Hand-over note after the visit to the state postal service's engineering depot.

They are refitting their parcel halls and need a compact pneumatic slide table to move label and scan heads in and out. It goes to open tender, about 1,200 slides a year. Their own mechanics do the repairs, so seals and guide bearings must be standard sizes that more than one supplier sells.

What they need:
- Stroke 25.4 mm. The outer end must be adjustable over the whole stroke and the inner end over at least 15 mm, with hex keys, on the machine.
- 136 N out at 6 bar before friction, and at least 90 N back. Supply can reach 10 bar.
- 750 mm/s out with no tool. Tools weigh up to 1.8 kg and must still move at 250 mm/s.
- End positions repeat within 0.05 mm at steady pressure.
- 20 cycles a minute, two shifts, for a year between overhauls.
- Retracted, no more than 75 mm wide, 40 mm high and 115 mm long. Mass up to 0.7 kg.
- 5 to 60 °C, indoors, with paper dust. The air is filtered.

What it must fit:
- Machine side: four 10-24 threads, 17 mm across by 38 mm along, and 4 mm dowels on the centre line.
- Tool side: four 6-32 threads on a 17 mm square, and two 4 mm dowels 17 mm apart. One slide must bolt onto another's tool face.
- 10-32 air ports. Their 4 mm round magnetic switches must sit inside the envelope.

The last tender closed near $450 a slide, so we should aim for a factory cost of $220.

Our shop mills, turns, saws, presses sheet and assembles. Our regular suppliers cast, forge, extrude, mould, grind, plate and sinter, and we buy bearings, seals and fasteners from catalogues.

## Design

**What the loads come to**

The slide moves a 1.8 kg tool and about 0.26 kg of its own parts. Lifting both takes 20 N, far below the 90 N asked for on the return, so thrust is not the hard part. Stopping is. The bare table at 750 mm/s carries 0.07 J. With the full tool at 280 mm/s it carries 0.08 J, and the air keeps pushing while the stop gives way. At 10 bar the thrust is 226 N. If a pad yields 1 mm, it must absorb 0.08 + 0.23 = 0.31 J, which means a peak of about 620 N. That blow sizes the stops and the guide.

**Two small cylinders instead of one**

136 N at 6 bar needs 226 mm² of piston. One standard 16 mm bore gives only 121 N, so a single cylinder would be 20 mm. With 3 mm walls its body is 26 mm high, and the guide and table above add 14.8 mm: 40.8 mm, over the limit. It would also cut into the mounting threads 17 mm apart. Two 12 mm bores, 38 mm apart, give exactly 226 mm² in a body 20 mm high and leave the middle free.

The rods are 6 mm, which leaves 170 mm² and 102 N for the return. Rods of 8 mm would leave 75 N.

**Keeping the tool straight**

The rods could guide the table in plain bushes. When extended, though, bush and piston bearing are only 12 mm apart and the tool face is 48 mm ahead of the bush, so 0.1 mm of play at the piston becomes 0.4 mm at the tool. I use a miniature profile rail with two carriages 31 mm apart. A 9 mm rail fits between the mounting screws' counterbores, whose inner edges lie 5.4 mm from the centre line. A 12 mm rail would run into them.

The rail is bought. Grinding our own guideway would not fit a $220 cost, and the customer wants standard bearings.

**Stopping inside the envelope**

The retract stop is a screw between the bores, in the plane of the rods, so the thrust against it puts no tipping moment on the rail. A screw with a jam nut standing out of the rear would add about 20 mm and break the length limit. Mine stays inside the body. A 4 mm key reaches it through a hollow lock screw, and it takes up to 17 mm off the stroke.

The middle is then full, so the extend stop goes to the side. Outboard of the body, a 13.5 mm block would make the slide 80.5 mm wide. I set it on the body's right shelf, under the saddle's flange. A padded M6 screw in a bracket on the saddle strikes it, 25.5 mm off centre.

The rail pays for that. For a tool centred on its screw pattern, the blow lies 11.6 mm above the combined line of thrust and tool inertia. Adding both moments gives 620 × (25.5 + 11.6) = 23 N m, or 740 N on each carriage against 2,550 N static: a factor of 3.4 before the tool's weight, which adds about 50 N at the plate's face and more further forward.

Both screws carry urethane pads, which keep the blow near 620 N. Pads inside the bores back them up. At full stroke the front ones stay 1.1 mm clear, so the adjuster sets the position.

**Tying rods, plate and saddle together**

A 10 mm aluminium tool plate joins both rods to the saddle. Threading the rods into it would fix their lengths, and one piston would reach its pad first. Instead each rod is plain and is pinched in a slit hole by an M4 screw. At 1.5 N m the screw pulls about 1,900 N. With friction of 0.1 on two sides that holds 370 N, less what the jaws take to bend, against 113 N of thrust per rod.

The plate's lower edge is 2 mm above the mounting face, so it clears the machine.

**Air, seals and switches**

Two ports on the left side serve both cylinders. Each opens into a ring-shaped gallery at one end of the left bore, and a cross drilling passes over the retract screw to the right bore. At 750 mm/s the pistons need 0.17 l/s of compressed air, which is 35 m/s in the 2.5 mm port orifice. The hoses join the fixed body, so none of them moves.

The galleries are 12.6 mm in diameter, with a 30° ramp down to the bore, so no seal lip crosses the edge of a hole. Each piston has two standard urethane U-cups and an acetal wear ring. The ring has 0.1 mm of play at 20 °C and keeps about 0.06 mm at 60 °C. The rod seals have a wiper lip against paper dust.

Each piston has a ring magnet behind its wear ring. The right-hand one trips the switches, which lie in two grooves along the right side.

**Materials and processes for 1,200 a year**

The body holds about 90 cm³ of metal. In steel that alone would weigh 0.7 kg, so it is 6061-T6 aluminium. Body and saddle are sawn from extrusions and then milled. The dies bring the switch grooves and the saddle's keels at no cutting cost, and a year's bodies need only about 110 m of section. The bores are honed and hard anodised.

Pistons, carriers, cartridges and plugs are turned aluminium. The rods are C45, ground and hard chromed. Stop block and bracket are milled C45, nickel plated. The retract parts are free-cutting steel, the extend screw is 42CrMo4, and the pads are moulded TPU.

**Assembly and repair**

Plugs go in from the rear, then pistons and cartridges from the front. A ring in a groove holds each plug and each cartridge. The retract screw follows from the rear and its head from the front. Then come rail, stop block, saddle and tool plate. The rod clamps are tightened after the plate has been stroked by hand, with the pistons on their rear pads and a 0.5 mm shim behind the plate, because rail and rods both guide it. The extend adjuster comes last.

For new piston and rod seals, the plate and the front rings come off and the rods pull out forwards. The clamp screws face the machine, so the slide must be unbolted first.

**Check against the brief**

- Stroke and adjustment: met. 25.4 mm; 17 mm at the inner end and the whole stroke at the outer end.
- Thrust: met before friction, 136 N out and 102 N back at 6 bar. The piston and rod seals are rated for 16 bar, above the 10 bar supply.
- Speed, empty and with 1.8 kg: to be tested. The pads are sized for 280 mm/s with the full tool, so its air must be throttled; flow controls aren't in the model yet.
- Repeatability of 0.05 mm: to be tested. There is no metal end stop. I estimate that the extend pad gives 0.2 mm at 6 bar and 0.4 mm at 10 bar, so the stroke must be measured with the air on and the pressure kept steady. The mechanics' instructions are still to be written; they must say that a dial gauge reads it with the guard shut, and that the air is dumped before a key goes near either screw.
- A year's duty: met for the rail by calculation. 4.8 million cycles are 244 km. Even with 740 N on each carriage all the way, the rail lasts 50 × (1,860/740)³ = 790 km. Seals and pads are to be tested.
- Size: met for the slide itself, 67 × 34.8 × 100.5 mm against 75 × 40 × 115 mm. Air fittings on the left side add to the width. Only 8 mm is left for them, so the buyer must be asked whether they count.
- Mass: met, 0.60 kg against 0.7 kg.
- Temperature: the wear ring runs free by calculation; seals and pads are to be tested. Dust is to be tested, since the rail is open at its ends.
- Interfaces: met. The body has four 10-24 threads at 17 × 38 mm, 4 mm dowel holes on its centre line, 10-32 ports and 4.1 mm switch grooves. The plate has four 6-32 threads on a 17 mm square and two 4 mm dowel holes 17 mm apart. Two 6-32 screws and two dowels join one slide to another's tool face.
- Standard seals and bearings: catalogue sizes, but a second supplier for each is still to be confirmed.
- Factory cost: not costed. Parts and shop time must be added up against $220 before release. The extrusions, the bought rail and the bar-turned parts serve it.

Weak spots: the plate stands only 0.5 mm off the body, and the retract pad may squeeze 0.6 mm at 10 bar. The bore pads share that blow at full retraction, but whether the plate stays clear has to be worked out for all three pads together, then tested; if it doesn't, the gap must be widened. The closing gaps need the machine's guard, which the buyer has yet to confirm. There is no brake, so a vertical slide can drop when the air is lost. The data sheet, not yet written, must therefore limit it to level strokes, unless the machine itself holds the table up whenever the air is off. Whether any slide will stand upright is a question for the buyer.

design.py (build123d, millimetres) builds the pieces and their assembly, and ends with product, the parts list, where each made piece names the folder of its shop programs. Its other words: bodies: what moves as one, the first standing still; joins: how the copies of a body hold; joints: a tree, each at 0 in the pose drawn; after: joints that move first; holds_by: the pair that keeps a setting, or hand, or load; flexible: thin and springy; stops: copies that meet at the end of a range; cables: drawn only; order: each copy with the way it comes from, and how far; show: about six seconds of the product at work; stands: false if it is held, hung or bolted down; mounted: what a wall, door or bench holds; comes_out: pulls right out; yearly: how many are made in a year; spec: the ratings, loads, sizes and flows of such a product; aside: pushed off its place meanwhile; drives: what moves each axis; tools: tool points with their payload. Part 1 of 2:

FILE: design.py
"""Pneumatic slide table: twin 12 mm bores, one inch of stroke, ball rail, padded adjusters at both ends.

 z runs along the stroke, y from the mounting face to the saddle's top, x across."""
import math
from collections import namedtuple

from build123d import *


# Threads and shop practice
Thread = namedtuple("Thread", "d pitch drill")
INCH = 25.4
M3, M4, M5, M6, M10_FINE = Thread(3, 0.5, 2.5), Thread(4, 0.7, 3.3), Thread(5, 0.8, 4.2), Thread(6, 1, 5), Thread(10, 1, 9)
UNC_6 = Thread(3.5, round(INCH / 32, 3), 2.8)  # No. 6-32 UNC, ASME B1.1
UNC_8 = Thread(4.17, round(INCH / 32, 3), 3.5)  # No. 8-32 UNC, ASME B1.1
UNC_10 = Thread(4.83, round(INCH / 24, 3), 3.8)  # No. 10-24 UNC, ASME B1.1: coarse, for bolting into aluminium
UNF_10 = Thread(4.83, round(INCH / 32, 3), 4.1)  # No. 10-32 UNF, ASME B1.1: air ports
DRILL_POINT = 118
MOUTH = 0.2  # countersink at tapped holes
NICK = 0.1  # countersink at the tool plate's rod holes and at dowel holes
EDGE = 0.2  # broken edges
LEAD_IN = 0.3
REAM_STOCK, REAM_RUN_OUT = 0.2, 0.5
M3_CLEAR, M3_COUNTERBORE = 3.4, 6  # for ISO 4762 M3
M4_CLEAR, M4_COUNTERBORE = 4.5, 8.2  # for ISO 4762 M4
M3_TAPPED, M3_DRILLED = 6.5, 7.5
DOWEL_D = 4  # H7, for ISO 8734 dowels
DOWEL_DEEP, DOWEL_TABLE = 4, 5  # in the body, and in tool plate and saddle: together they take a 4 x 8 dowel
DOWEL_SHALLOW = 2.5  # the body's rear hole, which lies under the retract screw's thread

# The axis
STROKE = INCH
BORE = 12
ROD_D = 6
BORE_X, AXIS_Y = 19, 9
WORKING_BAR, MOST_BAR = 6, 10
HEIGHT = 34.8  # mounting face to saddle top
RETRACT_RANGE = 17  # travel that the retract screw can take away

# Body
BODY_W, BODY_H, BODY_L = 67, 20, 90
BODY_CORNER = 0.4
PAD_W, PAD_H = 26, 1  # raised strip that holds the rail's channel
CHANNEL_W = 9.05
SWITCH_YS, SWITCH_MOUTH = (6.3, 12.9), 3.2
SWITCH_D, SWITCH_DEPTH = 4.1, 2.3  # C-slot for 4 mm round switches
PATTERN = 17  # tooling pattern: tool plate, mounting face and saddle share it, so that slides bolt to each other
MOUNT_FRONT, MOUNT_SPAN = 26, 38
MOUNT_ZS = (BODY_L - MOUNT_FRONT, BODY_L - MOUNT_FRONT - MOUNT_SPAN)
DOWEL_ZS = (MOUNT_ZS[0] + PATTERN, MOUNT_ZS[0])  # the deep pair
MOUNT_TAPPED, MOUNT_DRILLED = 10, 12
MOUNT_COUNTERBORE, MOUNT_SINK = 6.2, 7.5  # front pair: a 6-32 x 3/4 cap screw goes through from above and stands out 5.5
RECESS_D = 16.5
RECESS_DEPTH = 6
RETRACT_BORE, RETRACT_TAPPED, RETRACT_DRILLED = 7.3, 42, 45  # the tap drill's flat floor ends the retract screw's range
SEAT_D, SEAT_DEPTH = 13, 12  # takes a cartridge in front and a plug behind
SEAT_LEAD, SEAT_LEAD_ANGLE = 0.3, 30
GALLERY_D, GALLERY_DEPTH = 12.6, 17.5  # the air enters here, clear of the piston seals' free lips; a ramp leads on to the bore
RING_GROOVE_D, RING_GROOVE_W, RING_EDGE = 13.6, 1.1, 1.5  # DIN 472 13 x 1
PORT_INSET = 15  # from each end; the rear port extends, the front port retracts
PORT_ZS = (PORT_INSET, BODY_L - PORT_INSET)
PORT_TAPPED, PORT_DRILLED, ORIFICE_D = 5, 6.4, 2.5
Passage = namedtuple("Passage", "thread y entry_d entry tapped drilled plug_l")  # its plug lies at the bottom of a plain entry
LEFT_PASSAGE = Passage(UNC_8, 16.85, 4.3, 5, 11.2, 38.9, 4.76)  # cross drillings from both sides meet past the retract screw
RIGHT_PASSAGE = Passage(M3, 17.4, 3.1, 4, 9, 28.2, 4)
WINDOW_D, WINDOW_W, WINDOW_RISE = 10, 2.5, 3.5  # keyseat that opens each gallery to its cross drilling

# Miniature profile rail, size 9, with two standard carriages of 2.55 kN static load each.
# The extend stop's hardest blow tips the table with 23 N m, which is 740 N on each carriage.
RAIL_L, RAIL_W, RAIL_H, RAIL_WAIST = 87, 9, 6.5, 7.4
RAIL_END, RAIL_PITCH, RAIL_HOLES, RAIL_HOLE, RAIL_SINK = 10, 20, 4, 3.5, 3.5
RAIL_Z = RAIL_L / 2  # flush with the body's rear end
RAIL_SCREW_ZS = [RAIL_END + k * RAIL_PITCH for k in range(RAIL_HOLES)]
GUIDE_H, CARRIAGE_GAP, CARRIAGE_PLAY = 10, 2, 0.15
CARRIAGE_W, CARRIAGE_L, CARRIAGE_BLOCK = 20, 28.9, 18.9
CAP_W, CAP_H = 19.4, 7.6  # ball returns
CARRIAGE_ALONG, CARRIAGE_ACROSS, CARRIAGE_TAPPED = 10, 15, 3
CARRIAGE_ZS = (15, 46)

# Tool plate
PLATE_W, PLATE_T, PLATE_GAP = 65, 10, 0.5
PLATE_BOTTOM, PLATE_TOP, PLATE_TOP_W = 2, 34.2, 53
FLANK_ANGLE, FLANK_BLEND, SHOULDER_R, PLATE_CORNER = 35, 10, 2, 0.5
FLANK_TOP = BODY_H + (PLATE_W - PLATE_TOP_W) / 2 / math.tan(math.radians(FLANK_ANGLE))
PLATE_Z = BODY_L + PLATE_GAP
PATTERN_Y = AXIS_Y + PATTERN / 2
PLATE_SCREW_SPAN, PLATE_SCREW_Y, PLATE_SCREW_SINK = 32.5, 28.2, 6
SLIT_W = 1.3
CLAMP_SPAN, CLAMP_SINK = 52.5, 4.2
CLAMP_TAPPED, CLAMP_DRILLED = 17.5, 19  # from the lower edge

# Saddle
SADDLE_W, SADDLE_L = PLATE_TOP_W, BODY_L
SADDLE_BOTTOM, FLANGE_Y, KEEL_W, SADDLE_CORNER = 21.6, 32.3, 39, 0.5
RAIL_WAY_W, RAIL_WAY_Y = 10, 27.5
POCKET_PLAY, POCKET_END, POCKET_R = 0.2, 66.5, 6.5  # for the carriages; its right flank is their datum, and the play is on the left
SADDLE_SEAT_Y = BODY_H + GUIDE_H
SADDLE_SINK, LOW_HEAD = 2.3, 2  # for DIN 7984 M3
SIDE_SCREW_Y, SIDE_SCREW_L = 27.5, 6  # one presses each carriage against the datum flank
SADDLE_TAPPED, SADDLE_DRILLED = 9.5, 11  # for the plate screws
TOOLING_ACROSS, TOOLING_ZS, TOOLING_TAPPED, TOOLING_DRILLED = 30, (40, 73), 8, 10
PATTERN_SHIFT = 6  # the saddle's pattern lies so far ahead of the mounting face's, in solid metal beyond the pocket
PATTERN_TAPPED, PATTERN_DRILLED = 9, 10.5
NOTCH_X, NOTCH_PLAY = 18, 0.05  # one each side; position 2, on the left, takes a mirrored bracket and block

# Extend stop
BLOCK_H, BLOCK_CHAMFER = 8.8, 0.5
BLOCK_W, BLOCK_L = 13.5, 23.5
ANVIL_H, ANVIL_L = 11.8, 8.5  # the block's raised rear end, which backs the whole pad
BLOCK_HOLE_X, BLOCK_SCREW_INSET, BLOCK_PIN_INSET, BLOCK_GRIP = 26.7, 4, 9.5, 5.3
BLOCK_SCREW_ZS = (BODY_L - BLOCK_SCREW_INSET, BODY_L - BLOCK_L + BLOCK_SCREW_INSET)
BLOCK_PIN_Z = BODY_L - BLOCK_PIN_INSET
PIN_D, PIN_L, PIN_DEPTH, PIN_SOCKET = 3, 8, 4.5, 3.8
BRACKET_Z, BRACKET_L, BRACKET_BOTTOM, BRACKET_TOP = 21, 23, 20.6, 34.6
BRACKET_OUT = BODY_W / 2
BRACKET_SCREW_Y, BRACKET_SCREW_ZS, SET_SCREW_Z = 31.5, (15, 22.5), 29
BRACKET_SINK, BRACKET_TAPPED, BRACKET_DRILLED = 4.2, 5.5, 6.5
EXTEND_X, EXTEND_Y = 25.5, 26
EXTEND_L, EXTEND_HEAD_D, EXTEND_HEAD_H, EXTEND_KEY = 34.5, 11, 2, 3
EXTEND_PAD_T, EXTEND_STUD_D = 6, 2.6
SET_SCREW_L, SET_SCREW_KEY, SET_SCREW_SOCKET = 5, 2, 1.5
TIP_D, TIP_OUT, TIP_IN = 1.9, 0.9, 1  # its brass tip

# Retract stop
RETRACT_L, RETRACT_THREAD_L, RETRACT_KEY = 73, 12, 4
RETRACT_SHANK_D, RETRACT_COLLAR_D = 7, 8.7
RETRACT_PAD_T, RETRACT_STUD_D = 4.5, 5
HEAD_D, HEAD_T, HEAD_SPIGOT = 13, 2, 7  # screwed into the shank from the front
HEAD_RELIEF_D, HEAD_RELIEF_W, HEAD_TAPPED, HEAD_DRILLED = 3.9, 1.5, 8.5, 10
HEAD_KEY, HEAD_SOCKET, HEAD_PILOT, HEAD_MOUTH = 2.5, 2.2, 2.8, 0.2
LOCK_L, LOCK_KEY = 10, 5

# Urethane pads, 95 Shore A, each snapped over a stud. A blow is 0.08 J (the bare table at 750 mm/s, or 1.8 kg throttled to 280 mm/s) and the thrust behind it.
# It squeezes the extend pad by 13 % at 6 bar and 16 % at 10 bar, and the retract pad by 11 and 13 %.
BLOW = 620  # newtons on either pad at 10 bar
STUD_H, STUD_NECK_L, STUD_BARB = 1.9, 1.1, 0.4
PAD_LIP, PAD_PLAY = 1, 0.1
BUMPER_D, BUMPER_T, BUMPER_STUD_D = 10.5, 2.5, 6.2

# Both adjusters
SOCKET_DEPTH, SOCKET_DRILLED, SOCKET_OVER, SOCKET_MOUTH = 4, 5.5, 0.1, 0.45
THREAD_LEAD, RELIEF_W, RELIEF_DEPTH = 0.7, 2, 0.7
EXTEND_THREAD_L = EXTEND_L - EXTEND_HEAD_H - RELIEF_W

# Rod and piston
ROD_PLAY = 0.04  # before 0.012 of hard chrome
ROD_SUNK, ROD_CHAMFER = 0.5, 0.5
ROD_L, SPIGOT_L, SPIGOT_THREAD_L, SPIGOT_LEAD = 55.5, 15, 7.5, 0.5
CARRIER_D, CARRIER_FLANGE, CARRIER_BORE, CARRIER_STEP = 11.6, 1.2, 4.1, 3.2
CARRIER_L = CARRIER_FLANGE + 2 * CARRIER_STEP
WEAR_RING_D, WEAR_RING_BORE, WEAR_RING_L, WEAR_SEAT_D = 11.9, 10, 3, 9.95  # it still runs free at 82 C
MAGNET_D, MAGNET_BORE, MAGNET_T, MAGNET_SEAT_D = 11, 6, 3, 5.85
PISTON_D, PISTON_L, PISTON_LAND = 11.7, 12.2, 1.2
CUP_GROOVE_D, CUP_GROOVE_W, CUP_H = 8, 3.2, 2.8
LIP_SQUEEZE = 0.2  # each lip of a U-cup
CUP_GROOVES = (PISTON_LAND, 2 * PISTON_LAND + CUP_GROOVE_W)  # from the piston's front face
PISTON_TAPPED, PISTON_DRILLED = 7, 8.2  # blind, so that no air passes along the thread
SLOT_W, SLOT_DEPTH = 1.5, 1.2  # for a screwdriver

# Cartridge and bore plug
GLAND_D, NOSE_D = 12.95, 10.5  # air passes round the nose
O_RING_BORE, O_RING_CORD = 10.5, 1.5
O_GROOVE_D, O_GROOVE_W, O_LAND = 10.6, 2, 1.2  # ISO 3601 static groove, 20 % squeeze
RING_T, RING_LUG, RING_BACK, RING_HOLE, RING_GAP = 1, 3.6, 1.8, 1.5, 3.6
SPIRAL_WALL = 1.4
RETAINER_D, RETAINER_BORE, RETAINER_T = 12.9, 8, 1.4
GLAND_PLAY = 0.3  # pushed in so far to fit its ring, against which the air then holds it
PLUG_FLANGE = SEAT_DEPTH - GLAND_PLAY - RING_EDGE - RING_T
CARTRIDGE_FLANGE = PLUG_FLANGE - RETAINER_T
CARTRIDGE_NOSE, CARTRIDGE_BORE = 6.7, 6.5
ROD_SEAL_D, ROD_SEAL_H, SEAL_POCKET, WIPER_L = 10, 3, 3.5, 1.3
BUSH_D, BUSH_L, BUSH_LEAD, BUSH_JOINT = 8, 10, 0.6, 0.15
PLUG_HOLLOW_D, PLUG_HOLLOW_DEPTH = 7, 14

# Where things lie when retracted
SADDLE_Z = PLATE_Z - SADDLE_L
ROD_Z = PLATE_Z + PLATE_T - ROD_SUNK - ROD_L  # the rod's shoulder
CARRIER_Z = ROD_Z - STUD_H  # its flange's front face
PISTON_Z = CARRIER_Z - CARRIER_L  # the piston's front face
PLUG_Z = SEAT_DEPTH - GLAND_PLAY  # its shoulder
PLUG_NOSE = PISTON_Z - PISTON_L - BUMPER_T - PLUG_Z  # the piston rests on the plug's bumper
CARTRIDGE_Z = BODY_L - PLUG_Z  # its shoulder
HEAD_Z = PLATE_Z - RETRACT_PAD_T - HEAD_T  # the retract head's back, on the recess's floor
RETRACT_Z = HEAD_Z - RETRACT_L  # the screw's tail
RETRACT_SHOULDER = RETRACT_DRILLED - RETRACT_RANGE - RETRACT_Z  # from its tail
EXTEND_PAD_Z = BODY_L - BLOCK_L - STROKE - EXTEND_PAD_T
EXTEND_Z = EXTEND_PAD_Z - EXTEND_L
EXTEND_BACK = EXTEND_PAD_Z - EXTEND_HEAD_H - BRACKET_Z - BRACKET_L / 2  # how far the extend screw backs out

SIDES = (-1, 1)
FRONT, REAR, TOP, BASE, RIGHT, LEFT = (0, 0, 1), (0, 0, -1), (0, 1, 0), (0, -1, 0), (1, 0, 0), (-1, 0, 0)
UP, DOWN = (Align.CENTER, Align.CENTER, Align.MIN), (Align.CENTER, Align.CENTER, Align.MAX)

# Hole patterns: (x, y) on the ends, (x, z) on the mounting face and the top
BORES = [(s * BORE_X, AXIS_Y) for s in SIDES]
FRONT_MOUNTS, REAR_MOUNTS = ([(s * PATTERN / 2, z) for s in SIDES] for z in MOUNT_ZS)
BLOCK_SCREWS = [(s * BLOCK_HOLE_X, z) for s in SIDES for z in BLOCK_SCREW_ZS]
BLOCK_PINS = [(s * BLOCK_HOLE_X, BLOCK_PIN_Z) for s in SIDES]
CARRIAGE_HOLES = [(s * CARRIAGE_ACROSS / 2, t * CARRIAGE_ALONG / 2) for t in SIDES for s in SIDES]
CARRIAGE_SCREWS = [(x, middle + z) for middle in CARRIAGE_ZS for x, z in CARRIAGE_HOLES]
SADDLE_TAPS = [(x, z + PATTERN_SHIFT) for x, z in FRONT_MOUNTS]
SADDLE_DOWELS = [(0, z + PATTERN_SHIFT) for z in DOWEL_ZS]
TOOLING = [(s * TOOLING_ACROSS / 2, z) for z in TOOLING_ZS for s in SIDES]
PLATE_SCREWS = [(s * PLATE_SCREW_SPAN / 2, PLATE_SCREW_Y) for s in SIDES]
PLATE_TAPS = [(s * PATTERN / 2, PATTERN_Y + t * PATTERN / 2) for t in SIDES for s in SIDES]
PLATE_DOWELS = [(s * PATTERN / 2, PATTERN_Y) for s in SIDES]


def facing(way, point):
    """A place at the point whose z axis looks out of the face."""
    return Plane(origin=point, z_dir=way).location


def on_face(way, points):
    return Locations(*[facing(way, point) for point in points])


def point_length(d):
    return d / 2 / math.tan(math.radians(DRILL_POINT / 2))


def pocket(d, depth, mouth=0.0):
    """A flat-bottomed hole at each current location, with a countersunk mouth."""
    Cylinder(d / 2, depth, align=DOWN, mode=Mode.SUBTRACT)
    if mouth:
        Cone(d / 2, d / 2 + mouth, mouth, align=DOWN, mode=Mode.SUBTRACT)


def drilled(d, depth, mouth=0.0):
    """A hole that ends in the drill's point; depth is that of its full diameter."""
    pocket(d, depth, mouth)
    with Locations((0, 0, -depth)):
        Cone(0, d / 2, point_length(d), align=DOWN, mode=Mode.SUBTRACT)


def tapped(thread, depth, drill_depth, mouth=MOUTH):
    drilled(thread.drill, drill_depth)
    pocket(thread.d, depth, mouth)


def dowel_hole(d, depth, through=None):
    """Reamed H7, in a pilot that goes through or is flat-drilled deep enough for the reamer's run-out."""
    pocket(d - REAM_STOCK, through or depth + REAM_RUN_OUT)
    pocket(d, depth, NICK)


def hexagon(key):
    with BuildSketch(mode=Mode.PRIVATE) as sketch:
        RegularPolygon(key / 2, 6, major_radius=False)
    return sketch.sketch


def half_section(points):
    """The face that a turned piece is revolved from: (radius, z) corners."""
    with BuildSketch(Plane.XZ, mode=Mode.PRIVATE) as sketch:
        Polygon(*points, align=None)
    return sketch.sketch


def rim(piece, z, d):
    """The circular edge of that diameter at that height."""
    return piece.edges().filter_by(GeomType.CIRCLE).filter_by(lambda e: abs(e.arc_center.Z - z) < 1e-4 and abs(2 * e.radius - d) < 1e-4)


def corners(sketch, *points):
    """The sketch's corners at these points and at their mirror images."""
    return sketch.vertices().filter_by(lambda v: any(math.hypot(abs(v.X) - x, v.Y - y) < 1e-4 for x, y in points))


def body_section(base_stock=0.0):
    """The extrusion, with the rail's pad and both switch grooves."""
    with BuildSketch(mode=Mode.PRIVATE) as section:
        with Locations((0, -base_stock)):
            Rectangle(BODY_W, BODY_H + base_stock, align=(Align.CENTER, Align.MIN))
        fillet(corners(section, (BODY_W / 2, BODY_H)), BODY_CORNER)
        with Locations((0, BODY_H)):
            Trapezoid(PAD_W + 2 * PAD_H, PAD_H, 45, align=(Align.CENTER, Align.MIN))
        with Locations(*[(BODY_W / 2 - SWITCH_DEPTH, y) for y in SWITCH_YS]):
            Circle(SWITCH_D / 2, mode=Mode.SUBTRACT)
            Rectangle(SWITCH_DEPTH, SWITCH_MOUTH, align=(Align.MIN, Align.CENTER), mode=Mode.SUBTRACT)
        fillet(corners(section, *[(BODY_W / 2, y + s * SWITCH_MOUTH / 2) for y in SWITCH_YS for s in SIDES]), EDGE)
    return section.sketch


def make_body():
    with BuildPart() as body:
        extrude(body_section(), BODY_L)
        with BuildPart(mode=Mode.INTERSECT) as envelope:  # broken edges round the mounting face and up both ends
            Box(BODY_W, HEIGHT, BODY_L, align=(Align.CENTER, Align.MIN, Align.MIN))
            chamfer(envelope.edges(), LEAD_IN)
        with Locations((0, BODY_H, 0)):  # the rail's channel
            Box(CHANNEL_W, PAD_H, BODY_L, align=(Align.CENTER, Align.MIN, Align.MIN), mode=Mode.SUBTRACT)
        chamfer(body.edges().filter_by(Axis.Z).group_by(Axis.Y)[-1].filter_by(lambda e: abs(e.center().X) < CHANNEL_W), LEAD_IN)

        # cylinders, alike at both ends; the bores are honed
        with on_face(FRONT, [(x, y, BODY_L) for x, y in BORES]):
            pocket(BORE, BODY_L)
        for way, z in ((FRONT, BODY_L), (REAR, 0)):
            with on_face(way, [(x, y, z) for x, y in BORES]):
                pocket(SEAT_D, SEAT_DEPTH)
                Cone(SEAT_D / 2, SEAT_D / 2 + SEAT_LEAD, SEAT_LEAD / math.tan(math.radians(SEAT_LEAD_ANGLE)), align=DOWN, mode=Mode.SUBTRACT)
                with Locations((0, 0, -RING_EDGE)):
                    pocket(RING_GROOVE_D, RING_GROOVE_W)
                pocket(GALLERY_D, GALLERY_DEPTH)
                with Locations((0, 0, -GALLERY_DEPTH)):  # ramp that closes the piston seals' lips
                    Cone(BORE / 2, GALLERY_D / 2, (GALLERY_D - BORE) / 2 / math.tan(math.radians(SEAT_LEAD_ANGLE)), align=DOWN, mode=Mode.SUBTRACT)

        # retract screw
        with on_face(FRONT, [(0, AXIS_Y, BODY_L)]):
            pocket(RECESS_D, RECESS_DEPTH, NICK)
            pocket(RETRACT_BORE, BODY_L)
        with on_face(REAR, [(0, AXIS_Y, 0)]):
            pocket(M10_FINE.drill, RETRACT_DRILLED)
            pocket(M10_FINE.d, RETRACT_TAPPED, MOUTH)

        # air passages
        with on_face(LEFT, [(-BODY_W / 2, AXIS_Y, z) for z in PORT_ZS]):
            tapped(UNF_10, PORT_TAPPED, PORT_DRILLED)
            pocket(ORIFICE_D, BODY_W / 2 - BORE_X)
        for side, way, passage in zip(SIDES, (LEFT, RIGHT), (LEFT_PASSAGE, RIGHT_PASSAGE)):
            with on_face(way, [(side * BODY_W / 2, passage.y, z) for z in PORT_ZS]):
                tapped(passage.thread, passage.tapped, passage.drilled, mouth=0)
                drilled(passage.entry_d, passage.entry)
        with Locations(*[(x, y + WINDOW_RISE, z) for x, y in BORES for z in PORT_ZS]):
            Cylinder(WINDOW_D / 2, WINDOW_W, mode=Mode.SUBTRACT)

        # mounting face
        with on_face(BASE, [(0, 0, z) for z in DOWEL_ZS]):
            dowel_hole(DOWEL_D, DOWEL_DEEP)
        with on_face(BASE, [(0, 0, MOUNT_ZS[1])]):
            dowel_hole(DOWEL_D, DOWEL_SHALLOW)
        with on_face(BASE, [(x, 0, z) for x, z in REAR_MOUNTS]):
            tapped(UNC_10, MOUNT_TAPPED, MOUNT_DRILLED)
        with on_face(BASE, [(x, 0, z) for x, z in FRONT_MOUNTS]):
            tapped(UNC_10, MOUNT_TAPPED, BODY_H + PAD_H)
        with on_face(TOP, [(x, BODY_H + PAD_H, z) for x, z in FRONT_MOUNTS]):
            pocket(MOUNT_COUNTERBORE, MOUNT_SINK)

        # rail, and a stop block in either position
        with on_face(TOP, [(0, BODY_H, z) for z in RAIL_SCREW_ZS]):
            pocket(M3.d, BODY_H - AXIS_Y, MOUTH)
        with on_face(TOP, [(x, BODY_H, z) for x, z in BLOCK_SCREWS]):
            tapped(M3, M3_TAPPED, M3_DRILLED)
        with on_face(TOP, [(x, BODY_H, z) for x, z in BLOCK_PINS]):
            dowel_hole(PIN_D, PIN_DEPTH)
    return body.part


def plate_outline():
    with BuildSketch(mode=Mode.PRIVATE) as outline:
        half = [(PLATE_W / 2, PLATE_BOTTOM), (PLATE_W / 2, BODY_H), (PLATE_TOP_W / 2, FLANK_TOP), (PLATE_TOP_W / 2, PLATE_TOP)]
        Polygon(*half, *[(-x, y) for x, y in reversed(half)], align=None)
        fillet(corners(outline, half[1]), SHOULDER_R)
        fillet(corners(outline, half[2]), FLANK_BLEND)
        fillet(corners(outline, half[0], half[3]), PLATE_CORNER)
    return outline.sketch


def make_tool_plate():
    """Its back lies on z = 0."""
    with BuildPart() as plate:
        extrude(plate_outline(), PLATE_T)
        chamfer(plate.edges().group_by(Axis.Z)[0] + plate.edges().group_by(Axis.Z)[-1], EDGE)
        with on_face(FRONT, [(x, y, PLATE_T) for x, y in BORES]):
            pocket(ROD_D, PLATE_T, NICK)
        with on_face(REAR, [(x, y, 0) for x, y in BORES]):
            pocket(ROD_D, LEAD_IN, LEAD_IN)
        with on_face(FRONT, [(x, y, PLATE_T) for x, y in PLATE_SCREWS]):
            pocket(M4_CLEAR, PLATE_T)
            pocket(M4_COUNTERBORE, PLATE_SCREW_SINK)
        with on_face(FRONT, [(x, y, PLATE_T) for x, y in PLATE_TAPS]):
            pocket(UNC_6.d, PLATE_T)
        with on_face(FRONT, [(x, y, PLATE_T) for x, y in PLATE_DOWELS]):
            dowel_hole(DOWEL_D, DOWEL_TABLE, PLATE_T)

        # rod clamps
        with on_face(BASE, [(s * CLAMP_SPAN / 2, PLATE_BOTTOM, PLATE_T / 2) for s in SIDES]):
            tapped(M4, CLAMP_TAPPED, CLAMP_DRILLED, mouth=0)
            pocket(M4_CLEAR, AXIS_Y - PLATE_BOTTOM)
            pocket(M4_COUNTERBORE, CLAMP_SINK)
        with Locations(*[(s * (BORE_X + PLATE_W / 2) / 2, AXIS_Y, 0) for s in SIDES]):
            Box(PLATE_W / 2 - BORE_X, SLIT_W, PLATE_T, align=UP, mode=Mode.SUBTRACT)
    return plate.part


def saddle_section(stock=0.0):
    """The extrusion: a wide flange that passes over the stop block, and two keels astride the rail."""
    with BuildSketch(mode=Mode.PRIVATE) as section:
        half = [(RAIL_WAY_W / 2, RAIL_WAY_Y), (RAIL_WAY_W / 2, SADDLE_BOTTOM), (KEEL_W / 2, SADDLE_BOTTOM),
                (KEEL_W / 2, FLANGE_Y), (SADDLE_W / 2, FLANGE_Y), (SADDLE_W / 2, HEIGHT + stock)]
        Polygon(*half, *[(-x, y) for x, y in reversed(half)], align=None)
        fillet(corners(section, *half[:5]), SADDLE_CORNER)
    return section.sketch


def make_saddle():
    pocket_w = CARRIAGE_W + POCKET_PLAY
    with BuildPart() as saddle:
        extrude(saddle_section(), SADDLE_L)
        chamfer(saddle.edges().filter_by(Axis.Z).group_by(Axis.Y)[-1], LEAD_IN)
        with on_face(FRONT, [(x, y, SADDLE_L) for x, y in PLATE_SCREWS]):
            tapped(M4, SADDLE_TAPPED, SADDLE_DRILLED)

        # the carriages' pocket, open to the rear, and its lead-in
        with BuildSketch(Plane.XZ.offset(-SADDLE_BOTTOM)) as outline:
            with Locations((CARRIAGE_W / 2, POCKET_END - SADDLE_Z)):
                RectangleRounded(pocket_w, SADDLE_L, POCKET_R, align=(Align.MAX, Align.MAX))
        extrude(amount=SADDLE_BOTTOM - SADDLE_SEAT_Y, mode=Mode.SUBTRACT)
        with BuildSketch(Plane.XZ.offset(-SADDLE_BOTTOM)):
            offset(outline.sketch_local, LEAD_IN)
        extrude(amount=-LEAD_IN, taper=45, mode=Mode.SUBTRACT)
        with on_face(TOP, [(x, HEIGHT, z - SADDLE_Z) for x, z in CARRIAGE_SCREWS]):
            pocket(M3_CLEAR, HEIGHT - SADDLE_SEAT_Y)
            pocket(M3_COUNTERBORE, SADDLE_SINK)
        with on_face(LEFT, [(-KEEL_W / 2, SIDE_SCREW_Y, z - SADDLE_Z) for z in CARRIAGE_ZS]):
            pocket(M3.d, KEEL_W / 2)

        # ways in for the body's through screws
        with on_face(TOP, [(x, HEIGHT, z - SADDLE_Z) for x, z in FRONT_MOUNTS]):
            pocket(MOUNT_COUNTERBORE, HEIGHT - SADDLE_BOTTOM, MOUTH)

        # tooling holes
        with on_face(TOP, [(x, HEIGHT, z - SADDLE_Z) for x, z in SADDLE_TAPS]):
            tapped(UNC_6, PATTERN_TAPPED, PATTERN_DRILLED)
        with on_face(TOP, [(x, HEIGHT, z - SADDLE_Z) for x, z in SADDLE_DOWELS]):
            dowel_hole(DOWEL_D, DOWEL_TABLE, HEIGHT - RAIL_WAY_Y)
        with on_face(TOP, [(x, HEIGHT, z - SADDLE_Z) for x, z in TOOLING]):
            tapped(UNC_10, TOOLING_TAPPED, TOOLING_DRILLED)

        # notches that key the adjuster's bracket
        for side, way in zip(SIDES, (LEFT, RIGHT)):
            with Locations((side * (NOTCH_X + SADDLE_W) / 2, HEIGHT, BRACKET_Z - SADDLE_Z)):
                Box(SADDLE_W - NOTCH_X, HEIGHT, BRACKET_L + NOTCH_PLAY, align=(Align.CENTER, Align.MAX, Align.CENTER), mode=Mode.SUBTRACT)
            with on_face(way, [(side * NOTCH_X, BRACKET_SCREW_Y, z - SADDLE_Z) for z in BRACKET_SCREW_ZS]):
                tapped(M3, BRACKET_TAPPED, BRACKET_DRILLED, mouth=0)
    return saddle.part


def make_stop_block():
    """Its origin is the outer front corner of its seat."""
    hole_x, corner = BLOCK_HOLE_X - BODY_W / 2, (Align.MAX, Align.MIN, Align.MAX)
    with BuildPart() as block:
        Box(BLOCK_W, ANVIL_H, BLOCK_L, align=corner)
        chamfer(block.edges().filter_by(Plane.XZ), EDGE)
        with Locations((0, BLOCK_H, 0)):
            Box(BLOCK_W, ANVIL_H, BLOCK_L - ANVIL_L, align=corner, mode=Mode.SUBTRACT)
        chamfer(block.edges().filter_by(Axis.Z).filter_by_position(Axis.Y, BLOCK_H, BLOCK_H).sort_by(Axis.X)[-1], BLOCK_CHAMFER)
        with on_face(TOP, [(hole_x, ANVIL_H, z - BODY_L) for z in BLOCK_SCREW_ZS]):
            pocket(M3_CLEAR, ANVIL_H)
            pocket(M3_COUNTERBORE, ANVIL_H - BLOCK_GRIP)
        with on_face(BASE, [(hole_x, 0, -BLOCK_PIN_INSET)]):
            dowel_hole(PIN_D, PIN_SOCKET)
    return block.part


def make_adjuster_bracket():
    """Its origin is on the extend screw's axis, half way along. All its screws are driven from the outer side, clear of any tooling."""
    seat, outer, top = NOTCH_X - EXTEND_X, BRACKET_OUT - EXTEND_X, BRACKET_TOP - EXTEND_Y
    screws = [(outer, BRACKET_SCREW_Y - EXTEND_Y, z - BRACKET_Z) for z in BRACKET_SCREW_ZS]
    with BuildPart() as bracket:
        with Locations((seat, top, 0)):
            Box(outer - seat, BRACKET_TOP - BRACKET_BOTTOM, BRACKET_L, align=(Align.MIN, Align.MAX, Align.CENTER))
        chamfer(bracket.edges().filter_by(Plane.YZ), LEAD_IN)
        with on_face(FRONT, [(0, 0, BRACKET_L / 2)]):
            pocket(M6.d, BRACKET_L, MOUTH)
        with on_face(RIGHT, [(outer, 0, SET_SCREW_Z - BRACKET_Z)]):
            pocket(M4.d, outer, MOUTH)
        with on_face(RIGHT, screws):
            pocket(M3_CLEAR, outer - seat)
            pocket(M3_COUNTERBORE, BRACKET_SINK)
        with Locations(*screws):  # the heads' pockets are open to the top
            Box(BRACKET_SINK, top, M3_COUNTERBORE, align=(Align.MAX, Align.MIN, Align.CENTER), mode=Mode.SUBTRACT)
    return bracket.part


def make_piston_rod():
    """Its origin is the shoulder."""
    with BuildPart() as rod:
        Cylinder((ROD_D - ROD_PLAY) / 2, ROD_L, align=UP)
        Cylinder(M4.d / 2, SPIGOT_L, align=DOWN)
        chamfer(rim(rod, ROD_L, ROD_D - ROD_PLAY), ROD_CHAMFER)
        chamfer(rim(rod, -SPIGOT_L, M4.d), SPIGOT_LEAD)
    return rod.part


def stud(neck_d):
    """What a pad snaps over: a neck, and a collar with a lead-in; it stands on z = 0."""
    collar_d = neck_d + 2 * STUD_BARB
    with BuildPart(mode=Mode.PRIVATE) as blank:
        Cylinder(neck_d / 2, STUD_NECK_L, align=UP)
        with Locations((0, 0, STUD_NECK_L)):
            Cylinder(collar_d / 2, STUD_H - STUD_NECK_L, align=UP)
        chamfer(rim(blank, STUD_H, collar_d), STUD_BARB)
    return blank.part


def make_magnet_carrier():
    """Its origin is the flange's front face; the stud on it holds the front bumper and bears on the rod's shoulder."""
    with BuildPart() as carrier:
        Cylinder(CARRIER_D / 2, CARRIER_FLANGE, align=DOWN)
        Cylinder(WEAR_SEAT_D / 2, CARRIER_FLANGE + CARRIER_STEP, align=DOWN)
        Cylinder(MAGNET_SEAT_D / 2, CARRIER_L, align=DOWN)
        chamfer(rim(carrier, 0, CARRIER_D) + rim(carrier, -CARRIER_FLANGE - CARRIER_STEP, WEAR_SEAT_D), LEAD_IN)
        chamfer(rim(carrier, -CARRIER_L, MAGNET_SEAT_D), NICK)
        add(stud(BUMPER_STUD_D))
        with Locations((0, 0, STUD_H)):
            pocket(CARRIER_BORE, STUD_H + CARRIER_L, LEAD_IN)
    return carrier.part


def make_wear_ring():
    with BuildPart() as ring:
        Cylinder(WEAR_RING_D / 2, WEAR_RING_L, align=DOWN)
        chamfer(rim(ring, 0, WEAR_RING_D), LEAD_IN)
        pocket(WEAR_RING_BORE, WEAR_RING_L)
    return ring.part


def make_piston():
    """Its origin is the front face."""
    with BuildPart() as piston:
        Cylinder(PISTON_D / 2, PISTON_L, align=DOWN)
        chamfer(piston.edges().filter_by(GeomType.CIRCLE), LEAD_IN)
        with BuildSketch(Plane.XZ):
            with Locations(*[(CUP_GROOVE_D / 2, -z) for z in CUP_GROOVES]):
                Rectangle(PISTON_D, CUP_GROOVE_W, align=(Align.MIN, Align.MAX))
        revolve(axis=Axis.Z, mode=Mode.SUBTRACT)
        tapped(M4, PISTON_TAPPED, PISTON_DRILLED)
        with Locations((0, 0, -PISTON_L)):
            Box(2 * PISTON_D, SLOT_W, SLOT_DEPTH, align=UP, mode=Mode.SUBTRACT)
    return piston.part


def gland(flange, nose):
    """The outside that cartridge and bore plug share; the shoulder is at z = 0 and the nose points to -z."""
    with BuildPart(mode=Mode.PRIVATE) as blank:
        Cylinder(GLAND_D / 2, flange, align=UP)
        Cylinder(NOSE_D / 2, nose, align=DOWN)
        chamfer(rim(blank, -nose, NOSE_D), LEAD_IN)
        with BuildSketch(Plane.XZ):
            with Locations((O_GROOVE_D / 2, O_LAND)):
                Rectangle(GLAND_D, O_GROOVE_W, align=(Align.MIN, Align.MIN))
        revolve(axis=Axis.Z, mode=Mode.SUBTRACT)
        chamfer(rim(blank, flange, GLAND_D), EDGE)
    return blank.part


def make_cartridge():
    with BuildPart() as cartridge:
        add(gland(CARTRIDGE_FLANGE, CARTRIDGE_NOSE))
        with Locations((0, 0, CARTRIDGE_FLANGE)):
            pocket(CARTRIDGE_BORE, CARTRIDGE_FLANGE + CARTRIDGE_NOSE)
            pocket(ROD_SEAL_D, SEAL_POCKET, LEAD_IN)
            with Locations((0, 0, -SEAL_POCKET)):
                pocket(BUSH_D, BUSH_L, LEAD_IN)
    return cartridge.part


def make_seal_retainer():
    with BuildPart() as retainer:
        Cylinder(RETAINER_D / 2, RETAINER_T, align=UP)
        chamfer(rim(retainer, 0, RETAINER_D), LEAD_IN)
        Hole(RETAINER_BORE / 2)
    return retainer.part


def make_bore_plug():
    with BuildPart() as plug:
        add(gland(PLUG_FLANGE, PLUG_NOSE))
        with on_face(REAR, [(0, 0, -PLUG_NOSE)]):
            add(stud(BUMPER_STUD_D))
        with Locations((0, 0, PLUG_FLANGE)):
            drilled(PLUG_HOLLOW_D, PLUG_HOLLOW_DEPTH, LEAD_IN)
    return plug.part


def key_socket(key):
    """A broached socket in a screw's tail, which is at z = 0."""
    with on_face(REAR, [(0, 0, 0)]):
        drilled(key + SOCKET_OVER, SOCKET_DRILLED, SOCKET_MOUTH)
    extrude(hexagon(key), SOCKET_DEPTH, mode=Mode.SUBTRACT)


def make_retract_screw():
    """It goes in from the rear; the collar ahead of the thread stops it one way, and its head the other."""
    with BuildPart() as screw:
        Cylinder(M10_FINE.d / 2, RETRACT_THREAD_L, align=UP)
        chamfer(rim(screw, 0, M10_FINE.d), THREAD_LEAD)
        chamfer(rim(screw, RETRACT_THREAD_L, M10_FINE.d), (M10_FINE.d - RETRACT_COLLAR_D) / 2)
        with Locations((0, 0, RETRACT_SHOULDER)):
            Cylinder(RETRACT_COLLAR_D / 2, RETRACT_SHOULDER - RETRACT_THREAD_L, align=DOWN)
            Cylinder(RETRACT_SHANK_D / 2, RETRACT_L - RETRACT_SHOULDER, align=UP)
        chamfer(rim(screw, RETRACT_L, RETRACT_SHANK_D), EDGE)
        with Locations((0, 0, RETRACT_L)):
            tapped(M5, HEAD_TAPPED, HEAD_DRILLED)
        key_socket(RETRACT_KEY)
    return screw.part


def make_retract_head():
    """It backs a pad that is wider than the retract screw's hole; its origin is its back."""
    top = HEAD_T + STUD_H
    with BuildPart() as head:
        Cylinder(HEAD_D / 2, HEAD_T, align=UP)
        chamfer(head.edges().filter_by(GeomType.CIRCLE), EDGE)
        Cylinder(HEAD_RELIEF_D / 2, HEAD_RELIEF_W, align=DOWN)
        with Locations((0, 0, -HEAD_RELIEF_W)):
            Cylinder(M5.d / 2, HEAD_SPIGOT - HEAD_RELIEF_W, align=DOWN)
        chamfer(rim(head, -HEAD_SPIGOT, M5.d), SPIGOT_LEAD)
        with Locations((0, 0, HEAD_T)):
            add(stud(RETRACT_STUD_D))
        with Locations((0, 0, top)):
            drilled(HEAD_KEY + SOCKET_OVER, HEAD_PILOT, HEAD_MOUTH)
        extrude(Plane.XY.offset(top) * hexagon(HEAD_KEY), -HEAD_SOCKET, mode=Mode.SUBTRACT)
    return head.part


def make_extend_screw():
    with BuildPart() as screw:
        Cylinder(M6.d / 2, EXTEND_THREAD_L, align=UP)
        chamfer(rim(screw, 0, M6.d), THREAD_LEAD)
        with Locations((0, 0, EXTEND_THREAD_L)):  # thread relief
            Cylinder(M6.d / 2 - RELIEF_DEPTH, RELIEF_W, align=UP)
        with Locations((0, 0, EXTEND_L)):
            Cylinder(EXTEND_HEAD_D / 2, EXTEND_HEAD_H, align=DOWN)
            add(stud(EXTEND_STUD_D))
        chamfer(rim(screw, EXTEND_L, EXTEND_HEAD_D) + rim(screw, EXTEND_L - EXTEND_HEAD_H, EXTEND_HEAD_D), EDGE)
        key_socket(EXTEND_KEY)
    return screw.part


def make_lock_screw():
    """Hollow, so that the retract screw's key passes through it."""
    with BuildPart() as screw:
        Cylinder(M10_FINE.d / 2, LOCK_L, align=UP)
        chamfer(screw.edges().filter_by(GeomType.CIRCLE), THREAD_LEAD)
        with on_face(REAR, [(0, 0, 0)]):
            pocket(LOCK_KEY + SOCKET_OVER, LOCK_L, SOCKET_MOUTH)
        extrude(hexagon(LOCK_KEY), LOCK_L, mode=Mode.SUBTRACT)
    return screw.part


def pad(d, thickness, neck_d):
    """A ring whose lip snaps behind a stud's collar; its back lies on z = 0."""
    with BuildPart() as ring:
        Cylinder(d / 2, thickness, align=UP)
        chamfer(rim(ring, thickness, d), EDGE)
        with Locations((0, 0, thickness)):
            pocket(neck_d + PAD_PLAY, thickness)
            pocket(neck_d + 2 * (STUD_BARB + PAD_PLAY), thickness - PAD_LIP)
    return ring.part


def make_retract_pad():
    return pad(HEAD_D, RETRACT_PAD_T, RETRACT_STUD_D)


def make_extend_pad():
    return pad(EXTEND_HEAD_D, EXTEND_PAD_T, EXTEND_STUD_D)


def make_piston_bumper():
    return pad(BUMPER_D, BUMPER_T, BUMPER_STUD_D)


# Bought parts


def rail_section(play):
    w, n, h = RAIL_W / 2 + play, RAIL_WAIST / 2 + play, RAIL_H
    half = [(w, -play), (w, 0.45 * h), (n, 0.58 * h), (n, 0.68 * h), (w, 0.8 * h), (w, 0.95 * h + play), (w - 0.05 * h, h + play)]
    with BuildSketch(mode=Mode.PRIVATE) as section:
        Polygon(*half, *[(-x, y) for x, y in reversed(half)], align=None)
    return section.sketch


def make_rail():
    with BuildPart() as rail:
        extrude(rail_section(0), RAIL_L / 2, both=True)
        with on_face(TOP, [(0, RAIL_H, z - RAIL_Z) for z in RAIL_SCREW_ZS]):
            pocket(RAIL_HOLE, RAIL_H)
            pocket(M3_COUNTERBORE, RAIL_SINK)
    return rail.part


def make_carriage():
    standing = (Align.CENTER, Align.MIN, Align.CENTER)
    with BuildPart() as carriage:
        with Locations((0, CARRIAGE_GAP, 0)):
            Box(CARRIAGE_W, GUIDE_H - CARRIAGE_GAP, CARRIAGE_BLOCK, align=standing)
            chamfer(carriage.edges().filter_by(Axis.Z).group_by(Axis.Y)[-1], EDGE)
            Box(CAP_W, CAP_H, CARRIAGE_L, align=standing)
        extrude(rail_section(CARRIAGE_PLAY), CARRIAGE_L / 2, both=True, mode=Mode.SUBTRACT)
        with on_face(TOP, [(x, GUIDE_H, z) for x, z in CARRIAGE_HOLES]):
            pocket(M3.d, CARRIAGE_TAPPED)
    return carriage.part


def make_cap_screw(thread, length, low=False):
    """ISO 4762, or DIN 7984 with its low head; the origin is under the head."""
    head_d, head_h, key = (5.5, LOW_HEAD, 2) if low else {M3: (5.5, 3, 2.5), M4: (7, 4, 3)}[thread]
    socket = 0.55 * head_h
    with BuildPart() as screw:
        Cylinder(head_d / 2, head_h, align=UP)
        Cylinder(thread.d / 2, length, align=DOWN)
        chamfer(rim(screw, head_h, head_d), thread.d / 10)
        chamfer(rim(screw, -length, thread.d), 0.65 * thread.pitch)
        extrude(Plane.XY.offset(head_h) * hexagon(key), -socket, mode=Mode.SUBTRACT)
        with Locations((0, 0, head_h)):
            drilled(0.95 * key, socket)
            Cone(key / 2 - NICK, 0.6 * key, 0.1 * key + NICK, align=DOWN, mode=Mode.SUBTRACT)
    return screw.part


def make_flat_set_screw(thread, length, key):
    """A flat-point socket set screw; the origin is the middle of its top."""
    with BuildPart() as screw:
        Cylinder(thread.d / 2, length, align=DOWN)
        chamfer(screw.edges().filter_by(GeomType.CIRCLE), thread.pitch / 2)
        extrude(hexagon(key), -length / 2, mode=Mode.SUBTRACT)
    return screw.part


def make_clamp_set_screw():
    """The origin is the end of its brass tip."""
    with BuildPart() as screw:
        with Locations((0, 0, TIP_OUT)):
            Cylinder(M4.d / 2, SET_SCREW_L - TIP_OUT, align=UP)
            chamfer(screw.edges().filter_by(GeomType.CIRCLE), 0.6 * M4.pitch)
            Cylinder(TIP_D / 2, TIP_IN, align=UP, mode=Mode.SUBTRACT)
        extrude(Plane.XY.offset(SET_SCREW_L) * hexagon(SET_SCREW_KEY), -SET_SCREW_SOCKET, mode=Mode.SUBTRACT)
    return screw.part


def make_brass_tip():
    with BuildPart() as tip:
        Cylinder(TIP_D / 2, TIP_OUT + TIP_IN, align=UP)
        chamfer(rim(tip, 0, TIP_D), EDGE)
    return tip.part


def make_dowel():
    with BuildPart() as pin:
        Cylinder(PIN_D / 2, PIN_L, align=UP)
        chamfer(pin.edges().filter_by(GeomType.CIRCLE), LEAD_IN)
    return pin.part


def u_cup(bore, outside, height):
    """Half section of a U-cup with its lips free: its heel lies on z = 0 and it opens to +z."""
    r, w = bore / 2, (outside - bore) / 2  # fitted, the lips are squeezed 17 %; drawn free, they reach into their seats
    lip = [(0.3, 1), (0.05, 1), (-LIP_SQUEEZE / w, 0.82), (0.05, 0.35), (0.02, 0.06), (0.07, 0)]
    shares = [(0.5, 0.55), *lip, *[(1 - a, b) for a, b in reversed(lip)]]
    return half_section([(r + a * w, b * height) for a, b in shares])


def make_piston_seal():
    with BuildPart() as seal:
        revolve(u_cup(CUP_GROOVE_D, BORE, CUP_H), Axis.Z)
    return seal.part


def make_rod_seal():
    r = (ROD_D - ROD_PLAY) / 2
    with BuildPart() as seal:
        revolve(u_cup(2 * r, ROD_SEAL_D, ROD_SEAL_H), Axis.Z)
        revolve(half_section([(r + LEAD_IN, 0), (r, -WIPER_L), (r + LEAD_IN, -WIPER_L), (RETAINER_BORE / 2 - NICK, 0)]), Axis.Z)  # wiper lip
    return seal.part


def make_o_ring():
    with BuildPart() as ring:
        Torus((O_RING_BORE + O_RING_CORD) / 2, O_RING_CORD / 2)
    return ring.part


def make_rod_bush():
    with BuildPart() as bush:
        Cylinder(BUSH_D / 2, BUSH_L, align=UP)
        chamfer(bush.edges().filter_by(GeomType.CIRCLE), BUSH_LEAD, EDGE, reference=bush.faces().filter_by(GeomType.CYLINDER)[0])
        Hole(ROD_D / 2)
        chamfer(rim(bush, 0, ROD_D) + rim(bush, BUSH_L, ROD_D), EDGE)
        with Locations((0, -BUSH_D / 2, 0)):
            Box(BUSH_JOINT, BUSH_D, BUSH_L, align=UP, mode=Mode.SUBTRACT)
    return bush.part


def make_magnet():
    with BuildPart() as magnet:
        Cylinder(MAGNET_D / 2, MAGNET_T, align=UP)
        Hole(MAGNET_BORE / 2)
        fillet(magnet.edges().filter_by(GeomType.CIRCLE), EDGE)
    return magnet.part

def make_circlip():
    """DIN 472, sprung into its groove."""
    outer = RING_GROOVE_D / 2
    reach, across = outer - RING_LUG + RING_HOLE, RING_GAP / 2 + RING_HOLE
    turn = math.asin(across / reach)
    with BuildPart() as ring:
        with BuildSketch() as flat:
            Circle(outer + RING_BACK)
            with Locations((0, -0.2 * RING_BACK)):
                Circle(outer - 0.8 * RING_BACK, mode=Mode.SUBTRACT)
            with Locations(Location((0, 0, 0), (0, 0, math.degrees(turn)))):
                with Locations((-RING_GAP / 4, -outer)):
                    Rectangle(2 * RING_HOLE + RING_GAP / 2, 2 * RING_LUG)
            mirror(about=Plane.YZ)
            Circle(outer, mode=Mode.INTERSECT)
            Rectangle(RING_GAP, 2 * outer, align=(Align.CENTER, Align.MAX), mode=Mode.SUBTRACT)
            fillet(flat.vertices(), 0.2 * RING_BACK)
            with Locations(*[(s * across, -reach * math.cos(turn)) for s in SIDES]):
                Circle(RING_HOLE / 2, mode=Mode.SUBTRACT)
        extrude(amount=RING_T)
    return ring.part


def make_spiral_ring():
    """It has no lugs, and so goes in over the rod; it takes the DIN 472 groove."""
    with BuildPart() as ring:
        Cylinder(RING_GROOVE_D / 2, RING_T, align=UP)
        Hole(RING_GROOVE_D / 2 - SPIRAL_WALL)
        with Locations((0, -RING_GROOVE_D / 2, 0)):
            Box(RING_T, RING_GROOVE_D, RING_T, align=UP, mode=Mode.SUBTRACT)
    return ring.part


def in_bores(z, way=FRONT):
    return [facing(way, (x, y, z)) for x, y in BORES]


if __name__ == "__main__":
    rod, carrier, wear_ring, magnet, piston = make_piston_rod(), make_magnet_carrier(), make_wear_ring(), make_magnet(), make_piston()
    piston_seal, rod_seal, o_ring, bumper = make_piston_seal(), make_rod_seal(), make_o_ring(), make_piston_bumper()
    cartridge, bush, retainer, plug = make_cartridge(), make_rod_bush(), make_seal_retainer(), make_bore_plug()
    circlip, spiral_ring = make_circlip(), make_spiral_ring()
    carriage, side_screw = make_carriage(), make_flat_set_screw(M3, SIDE_SCREW_L, 1.5)
    m4x12, m3x5, m3x8, m3x10, m3x16 = make_cap_screw(M4, 12), make_cap_screw(M3, 5, low=True), *(make_cap_screw(M3, length) for length in (8, 10, 16))
    left_plug, right_plug = make_flat_set_screw(UNC_8, LEFT_PASSAGE.plug_l, 5 / 64 * INCH), make_flat_set_screw(M3, RIGHT_PASSAGE.plug_l, 1.5)
    gland_face, o_ring_inset = CARTRIDGE_Z + CARTRIDGE_FLANGE, O_LAND + O_GROOVE_W / 2
    set_screw_place = facing(RIGHT, (EXTEND_X + M6.d / 2, EXTEND_Y, SET_SCREW_Z))
    assembly = Compound(children=[
        Location((0, 0, 0)) * make_body(),  # Body-1
        Location((0, 0, PLATE_Z)) * make_tool_plate(),  # Tool plate-1
        Location((0, 0, SADDLE_Z)) * make_saddle(),  # Saddle-1
        Location((0, BODY_H, RAIL_Z)) * make_rail(),  # Rail-1
        *[Location((0, BODY_H, z)) * carriage for z in CARRIAGE_ZS],  # Carriage
        *[place * rod for place in in_bores(ROD_Z)],  # Piston rod
        *[place * carrier for place in in_bores(CARRIER_Z)],  # Magnet carrier
        *[place * wear_ring for place in in_bores(CARRIER_Z - CARRIER_FLANGE)],  # Wear ring
        *[place * magnet for place in in_bores(PISTON_Z)],  # Magnet
        *[place * piston for place in in_bores(PISTON_Z)],  # Piston
        *[place * piston_seal for place in in_bores(PISTON_Z - CUP_GROOVES[0] - CUP_GROOVE_W) + in_bores(PISTON_Z - CUP_GROOVES[1], REAR)],  # Piston seal
        *[place * bumper for place in in_bores(CARRIER_Z) + in_bores(PLUG_Z + PLUG_NOSE)],  # Piston bumper
        *[place * cartridge for place in in_bores(CARTRIDGE_Z)],  # Cartridge
        *[place * bush for place in in_bores(gland_face - SEAL_POCKET - BUSH_L)],  # Rod bush
        *[place * rod_seal for place in in_bores(gland_face, REAR)],  # Rod seal
        *[place * retainer for place in in_bores(gland_face)],  # Seal retainer
        *[place * spiral_ring for place in in_bores(gland_face + RETAINER_T)],  # Spiral ring
        *[place * plug for place in in_bores(PLUG_Z, REAR)],  # Bore plug
        *[place * circlip for place in in_bores(PLUG_Z - PLUG_FLANGE, REAR)],  # Circlip
        *[place * o_ring for place in in_bores(CARTRIDGE_Z + o_ring_inset) + in_bores(PLUG_Z - o_ring_inset)],  # O-ring
        *[facing(LEFT, (LEFT_PASSAGE.entry - BODY_W / 2, LEFT_PASSAGE.y, z)) * left_plug for z in PORT_ZS],  # Left passage plug
        *[facing(RIGHT, (BODY_W / 2 - RIGHT_PASSAGE.entry, RIGHT_PASSAGE.y, z)) * right_plug for z in PORT_ZS],  # Right passage plug
        Location((0, AXIS_Y, RETRACT_Z)) * make_retract_screw(),  # Retract screw-1
        Location((0, AXIS_Y, HEAD_Z)) * make_retract_head(),  # Retract head-1
        Location((0, AXIS_Y, HEAD_Z + HEAD_T)) * make_retract_pad(),  # Retract pad-1
        Location((0, AXIS_Y, RETRACT_Z - LOCK_L)) * make_lock_screw(),  # Lock screw-1
        Location((BODY_W / 2, BODY_H, BODY_L)) * make_stop_block(),  # Stop block-1
        facing(TOP, (BLOCK_HOLE_X, BODY_H - PIN_DEPTH, BLOCK_PIN_Z)) * make_dowel(),  # Dowel-1
        Location((EXTEND_X, EXTEND_Y, BRACKET_Z)) * make_adjuster_bracket(),  # Adjuster bracket-1
        Location((EXTEND_X, EXTEND_Y, EXTEND_Z)) * make_extend_screw(),  # Extend screw-1
        Location((EXTEND_X, EXTEND_Y, EXTEND_PAD_Z)) * make_extend_pad(),  # Extend pad-1
        set_screw_place * make_clamp_set_screw(),  # Set screw-1
        set_screw_place * make_brass_tip(),  # Set screw tip-1
        *[Location((x, y, PLATE_Z + PLATE_T - PLATE_SCREW_SINK), turn) * m4x12 for (x, y), turn in zip(PLATE_SCREWS, (0, 45))],  # Plate screw
        *[facing(BASE, (s * CLAMP_SPAN / 2, PLATE_BOTTOM + CLAMP_SINK, PLATE_Z + PLATE_T / 2)) * m4x12 for s in SIDES],  # Clamp screw
        *[facing(TOP, (0, BODY_H + RAIL_H - RAIL_SINK, z)) * m3x8 for z in RAIL_SCREW_ZS],  # Rail screw
        *[facing(TOP, (x, HEIGHT - SADDLE_SINK, z)) * m3x5 for x, z in CARRIAGE_SCREWS],  # Saddle screw
        *[facing(LEFT, (-CARRIAGE_W / 2 - SIDE_SCREW_L, SIDE_SCREW_Y, z)) * side_screw for z in CARRIAGE_ZS],  # Side screw
        *[facing(TOP, (BLOCK_HOLE_X, BODY_H + BLOCK_GRIP, z)) * m3x10 for z in BLOCK_SCREW_ZS],  # Block screw
        *[facing(RIGHT, (BRACKET_OUT - BRACKET_SINK, BRACKET_SCREW_Y, z)) * m3x16 for z in BRACKET_SCREW_ZS],  # Bracket screw
    ])


def thread_line(male, thread, start, end):
    return {"male": male, "d": thread.d, "pitch": thread.pitch, "from": list(start), "to": list(end)}


def copies(name, *numbers):
    return [f"{name}-{n}" for n in numbers]


def put(names, way, travel):
    return {"put": [names] if isinstance(names, str) else names, "from": list(way), "travel": travel}


def piston_group(n):
    return {"group": f"piston {n}", "steps": [
        {"put": [f"Magnet carrier-{n}"]}, put(f"Piston bumper-{n}", FRONT, 5), put(f"Wear ring-{n}", REAR, 10), put(f"Magnet-{n}", REAR, 10),
        put(f"Piston rod-{n}", FRONT, 20), put(f"Piston-{n}", REAR, 10), put(f"Piston seal-{n}", REAR, 15), put(f"Piston seal-{n + 2}", REAR, 15)]}


def cartridge_group(n):
    return {"group": f"cartridge {n}", "steps": [
        {"put": [f"Cartridge-{n}"]}, put(f"Rod bush-{n}", FRONT, 20), put(f"Rod seal-{n}", FRONT, 10), put(f"O-ring-{n}", REAR, 15)]}


def plug_group(n):
    return {"group": f"plug {n}", "steps": [{"put": [f"Bore plug-{n}"]}, put(f"O-ring-{n + 2}", FRONT, 15), put(f"Piston bumper-{n + 2}", FRONT, 5)]}


PUSH_AREA = 2 * math.pi * BORE**2 / 4  # 226 square mm out; the rods leave 170 for the way back
RETRACT_TURN = 360 * RETRACT_RANGE / M10_FINE.pitch
EXTEND_TURNS = [round(360 * travel / M6.pitch) for travel in (-EXTEND_BACK, STROKE)]
SADDLE_SCREWS = [f"Saddle screw-{n + 1}" for n in range(len(CARRIAGE_SCREWS))]
GUIDE = f"profile rail and carriage miniature 9, standard, {RAIL_L} long, 1.86 kN"  # with two matched carriages
BRASS_SCREW = "set screw with brass tip M4 x 5, socket 2"
ANODISED = "brushed anodised aluminium"

product = {
    "name": "Pneumatic slide table, twin 12 mm bores, 1 inch stroke",
    "yearly": 1200,
    "pieces": {
        "Body": {"folder": "body", "material": "aluminium 6061-T6", "finish": "#939594 hard anodised aluminium", "threads": [
            thread_line(False, M10_FINE, (0, AXIS_Y, 0), (0, AXIS_Y, RETRACT_TAPPED))]},
        "Tool plate": {"folder": "tool_plate", "material": "aluminium 6061-T6", "finish": ANODISED},
        "Saddle": {"folder": "saddle", "material": "aluminium 6061-T6", "finish": ANODISED},
        "Piston rod": {"folder": "piston_rod", "material": "steel C45", "finish": "chrome", "threads": [
            thread_line(True, M4, (0, 0, -SPIGOT_L), (0, 0, SPIGOT_THREAD_L - SPIGOT_L))]},
        "Piston": {"folder": "piston", "material": "aluminium 6061-T6", "finish": "aluminium", "threads": [
            thread_line(False, M4, (0, 0, 0), (0, 0, -PISTON_TAPPED))]},
        "Magnet carrier": {"folder": "magnet_carrier", "material": "aluminium 6061-T6", "finish": "aluminium"},
        "Wear ring": {"folder": "wear_ring", "material": "acetal (POM)", "finish": "white plastic"},
        "Cartridge": {"folder": "cartridge", "material": "aluminium 6061-T6", "finish": "aluminium"},
        "Seal retainer": {"folder": "seal_retainer", "material": "aluminium 6061-T6", "finish": "aluminium"},
        "Bore plug": {"folder": "bore_plug", "material": "aluminium 6061-T6", "finish": "aluminium"},
        "Retract screw": {"folder": "retract_screw", "material": "free-cutting steel 11SMnPb30", "finish": "blackened steel", "threads": [
            thread_line(True, M10_FINE, (0, 0, 0), (0, 0, RETRACT_THREAD_L)), thread_line(False, M5, (0, 0, RETRACT_L), (0, 0, RETRACT_L - HEAD_TAPPED))]},
        "Retract head": {"folder": "retract_head", "material": "free-cutting steel 11SMnPb30", "finish": "blackened steel", "threads": [
            thread_line(True, M5, (0, 0, -HEAD_SPIGOT), (0, 0, -HEAD_RELIEF_W))]},
        "Lock screw": {"folder": "lock_screw", "material": "free-cutting steel 11SMnPb30", "finish": "blackened steel", "threads": [
            thread_line(True, M10_FINE, (0, 0, 0), (0, 0, LOCK_L))]},
        "Extend screw": {"folder": "extend_screw", "material": "alloy steel 42CrMo4", "finish": "blackened steel", "threads": [
            thread_line(True, M6, (0, 0, 0), (0, 0, EXTEND_THREAD_L))]},
        "Stop block": {"folder": "stop_block", "material": "steel C45", "finish": "nickel"},
        "Adjuster bracket": {"folder": "adjuster_bracket", "material": "steel C45", "finish": "nickel", "threads": [
            thread_line(False, M6, (0, 0, -BRACKET_L / 2), (0, 0, BRACKET_L / 2))]},
        "Retract pad": {"folder": "retract_pad", "material": "TPU", "finish": "black rubber"},
        "Extend pad": {"folder": "extend_pad", "material": "TPU", "finish": "black rubber"},
        "Piston bumper": {"folder": "piston_bumper", "material": "TPU", "finish": "black rubber"},
        "Rail": {"bought": GUIDE, "material": "stainless bearing steel", "finish": "ground steel", "grams": 33},
        "Carriage": {"bought": GUIDE, "material": "stainless bearing steel", "finish": "ground steel", "grams": 16, "threads": [
            thread_line(False, M3, (x, GUIDE_H, z), (x, GUIDE_H - CARRIAGE_TAPPED, z)) for x, z in CARRIAGE_HOLES]},
        "Piston seal": {"bought": "pneumatic piston seal 8 x 12 x 2.8, polyurethane u-cup, 16 bar", "material": "polyurethane rubber, 85 shore a", "finish": "blue", "grams": 0.15},
        "Rod seal": {"bought": "pneumatic rod seal with wiper lip 6 x 10 x 3, polyurethane u-cup, 16 bar", "material": "polyurethane rubber, 85 shore a", "finish": "blue", "grams": 0.15},
        "O-ring": {"bought": "ORING 10.5x1.5", "material": "rubber NBR"},
        "Rod bush": {"bought": "wrapped composite bush 6 x 8 x 10", "material": "mild steel strip with sintered bronze and PTFE lining", "finish": "tin-plated steel", "grams": 1.65},
        "Magnet": {"bought": "ring magnet 11 x 6 x 3, magnetised along, neodymium, for 120 C", "material": "neodymium magnet", "finish": "nickel", "grams": 1.5},
        "Circlip": {"bought": "bore circlip DIN 472 13 x 1, groove 13.6 x 1.1", "material": "spring steel", "finish": "blackened spring steel", "grams": 0.45, "flexible": True},
        "Spiral ring": {"bought": "spiral retaining ring for a 13 bore, 1 thick, groove 13.6 x 1.1", "material": "spring steel", "finish": "steel", "grams": 0.4, "flexible": True},
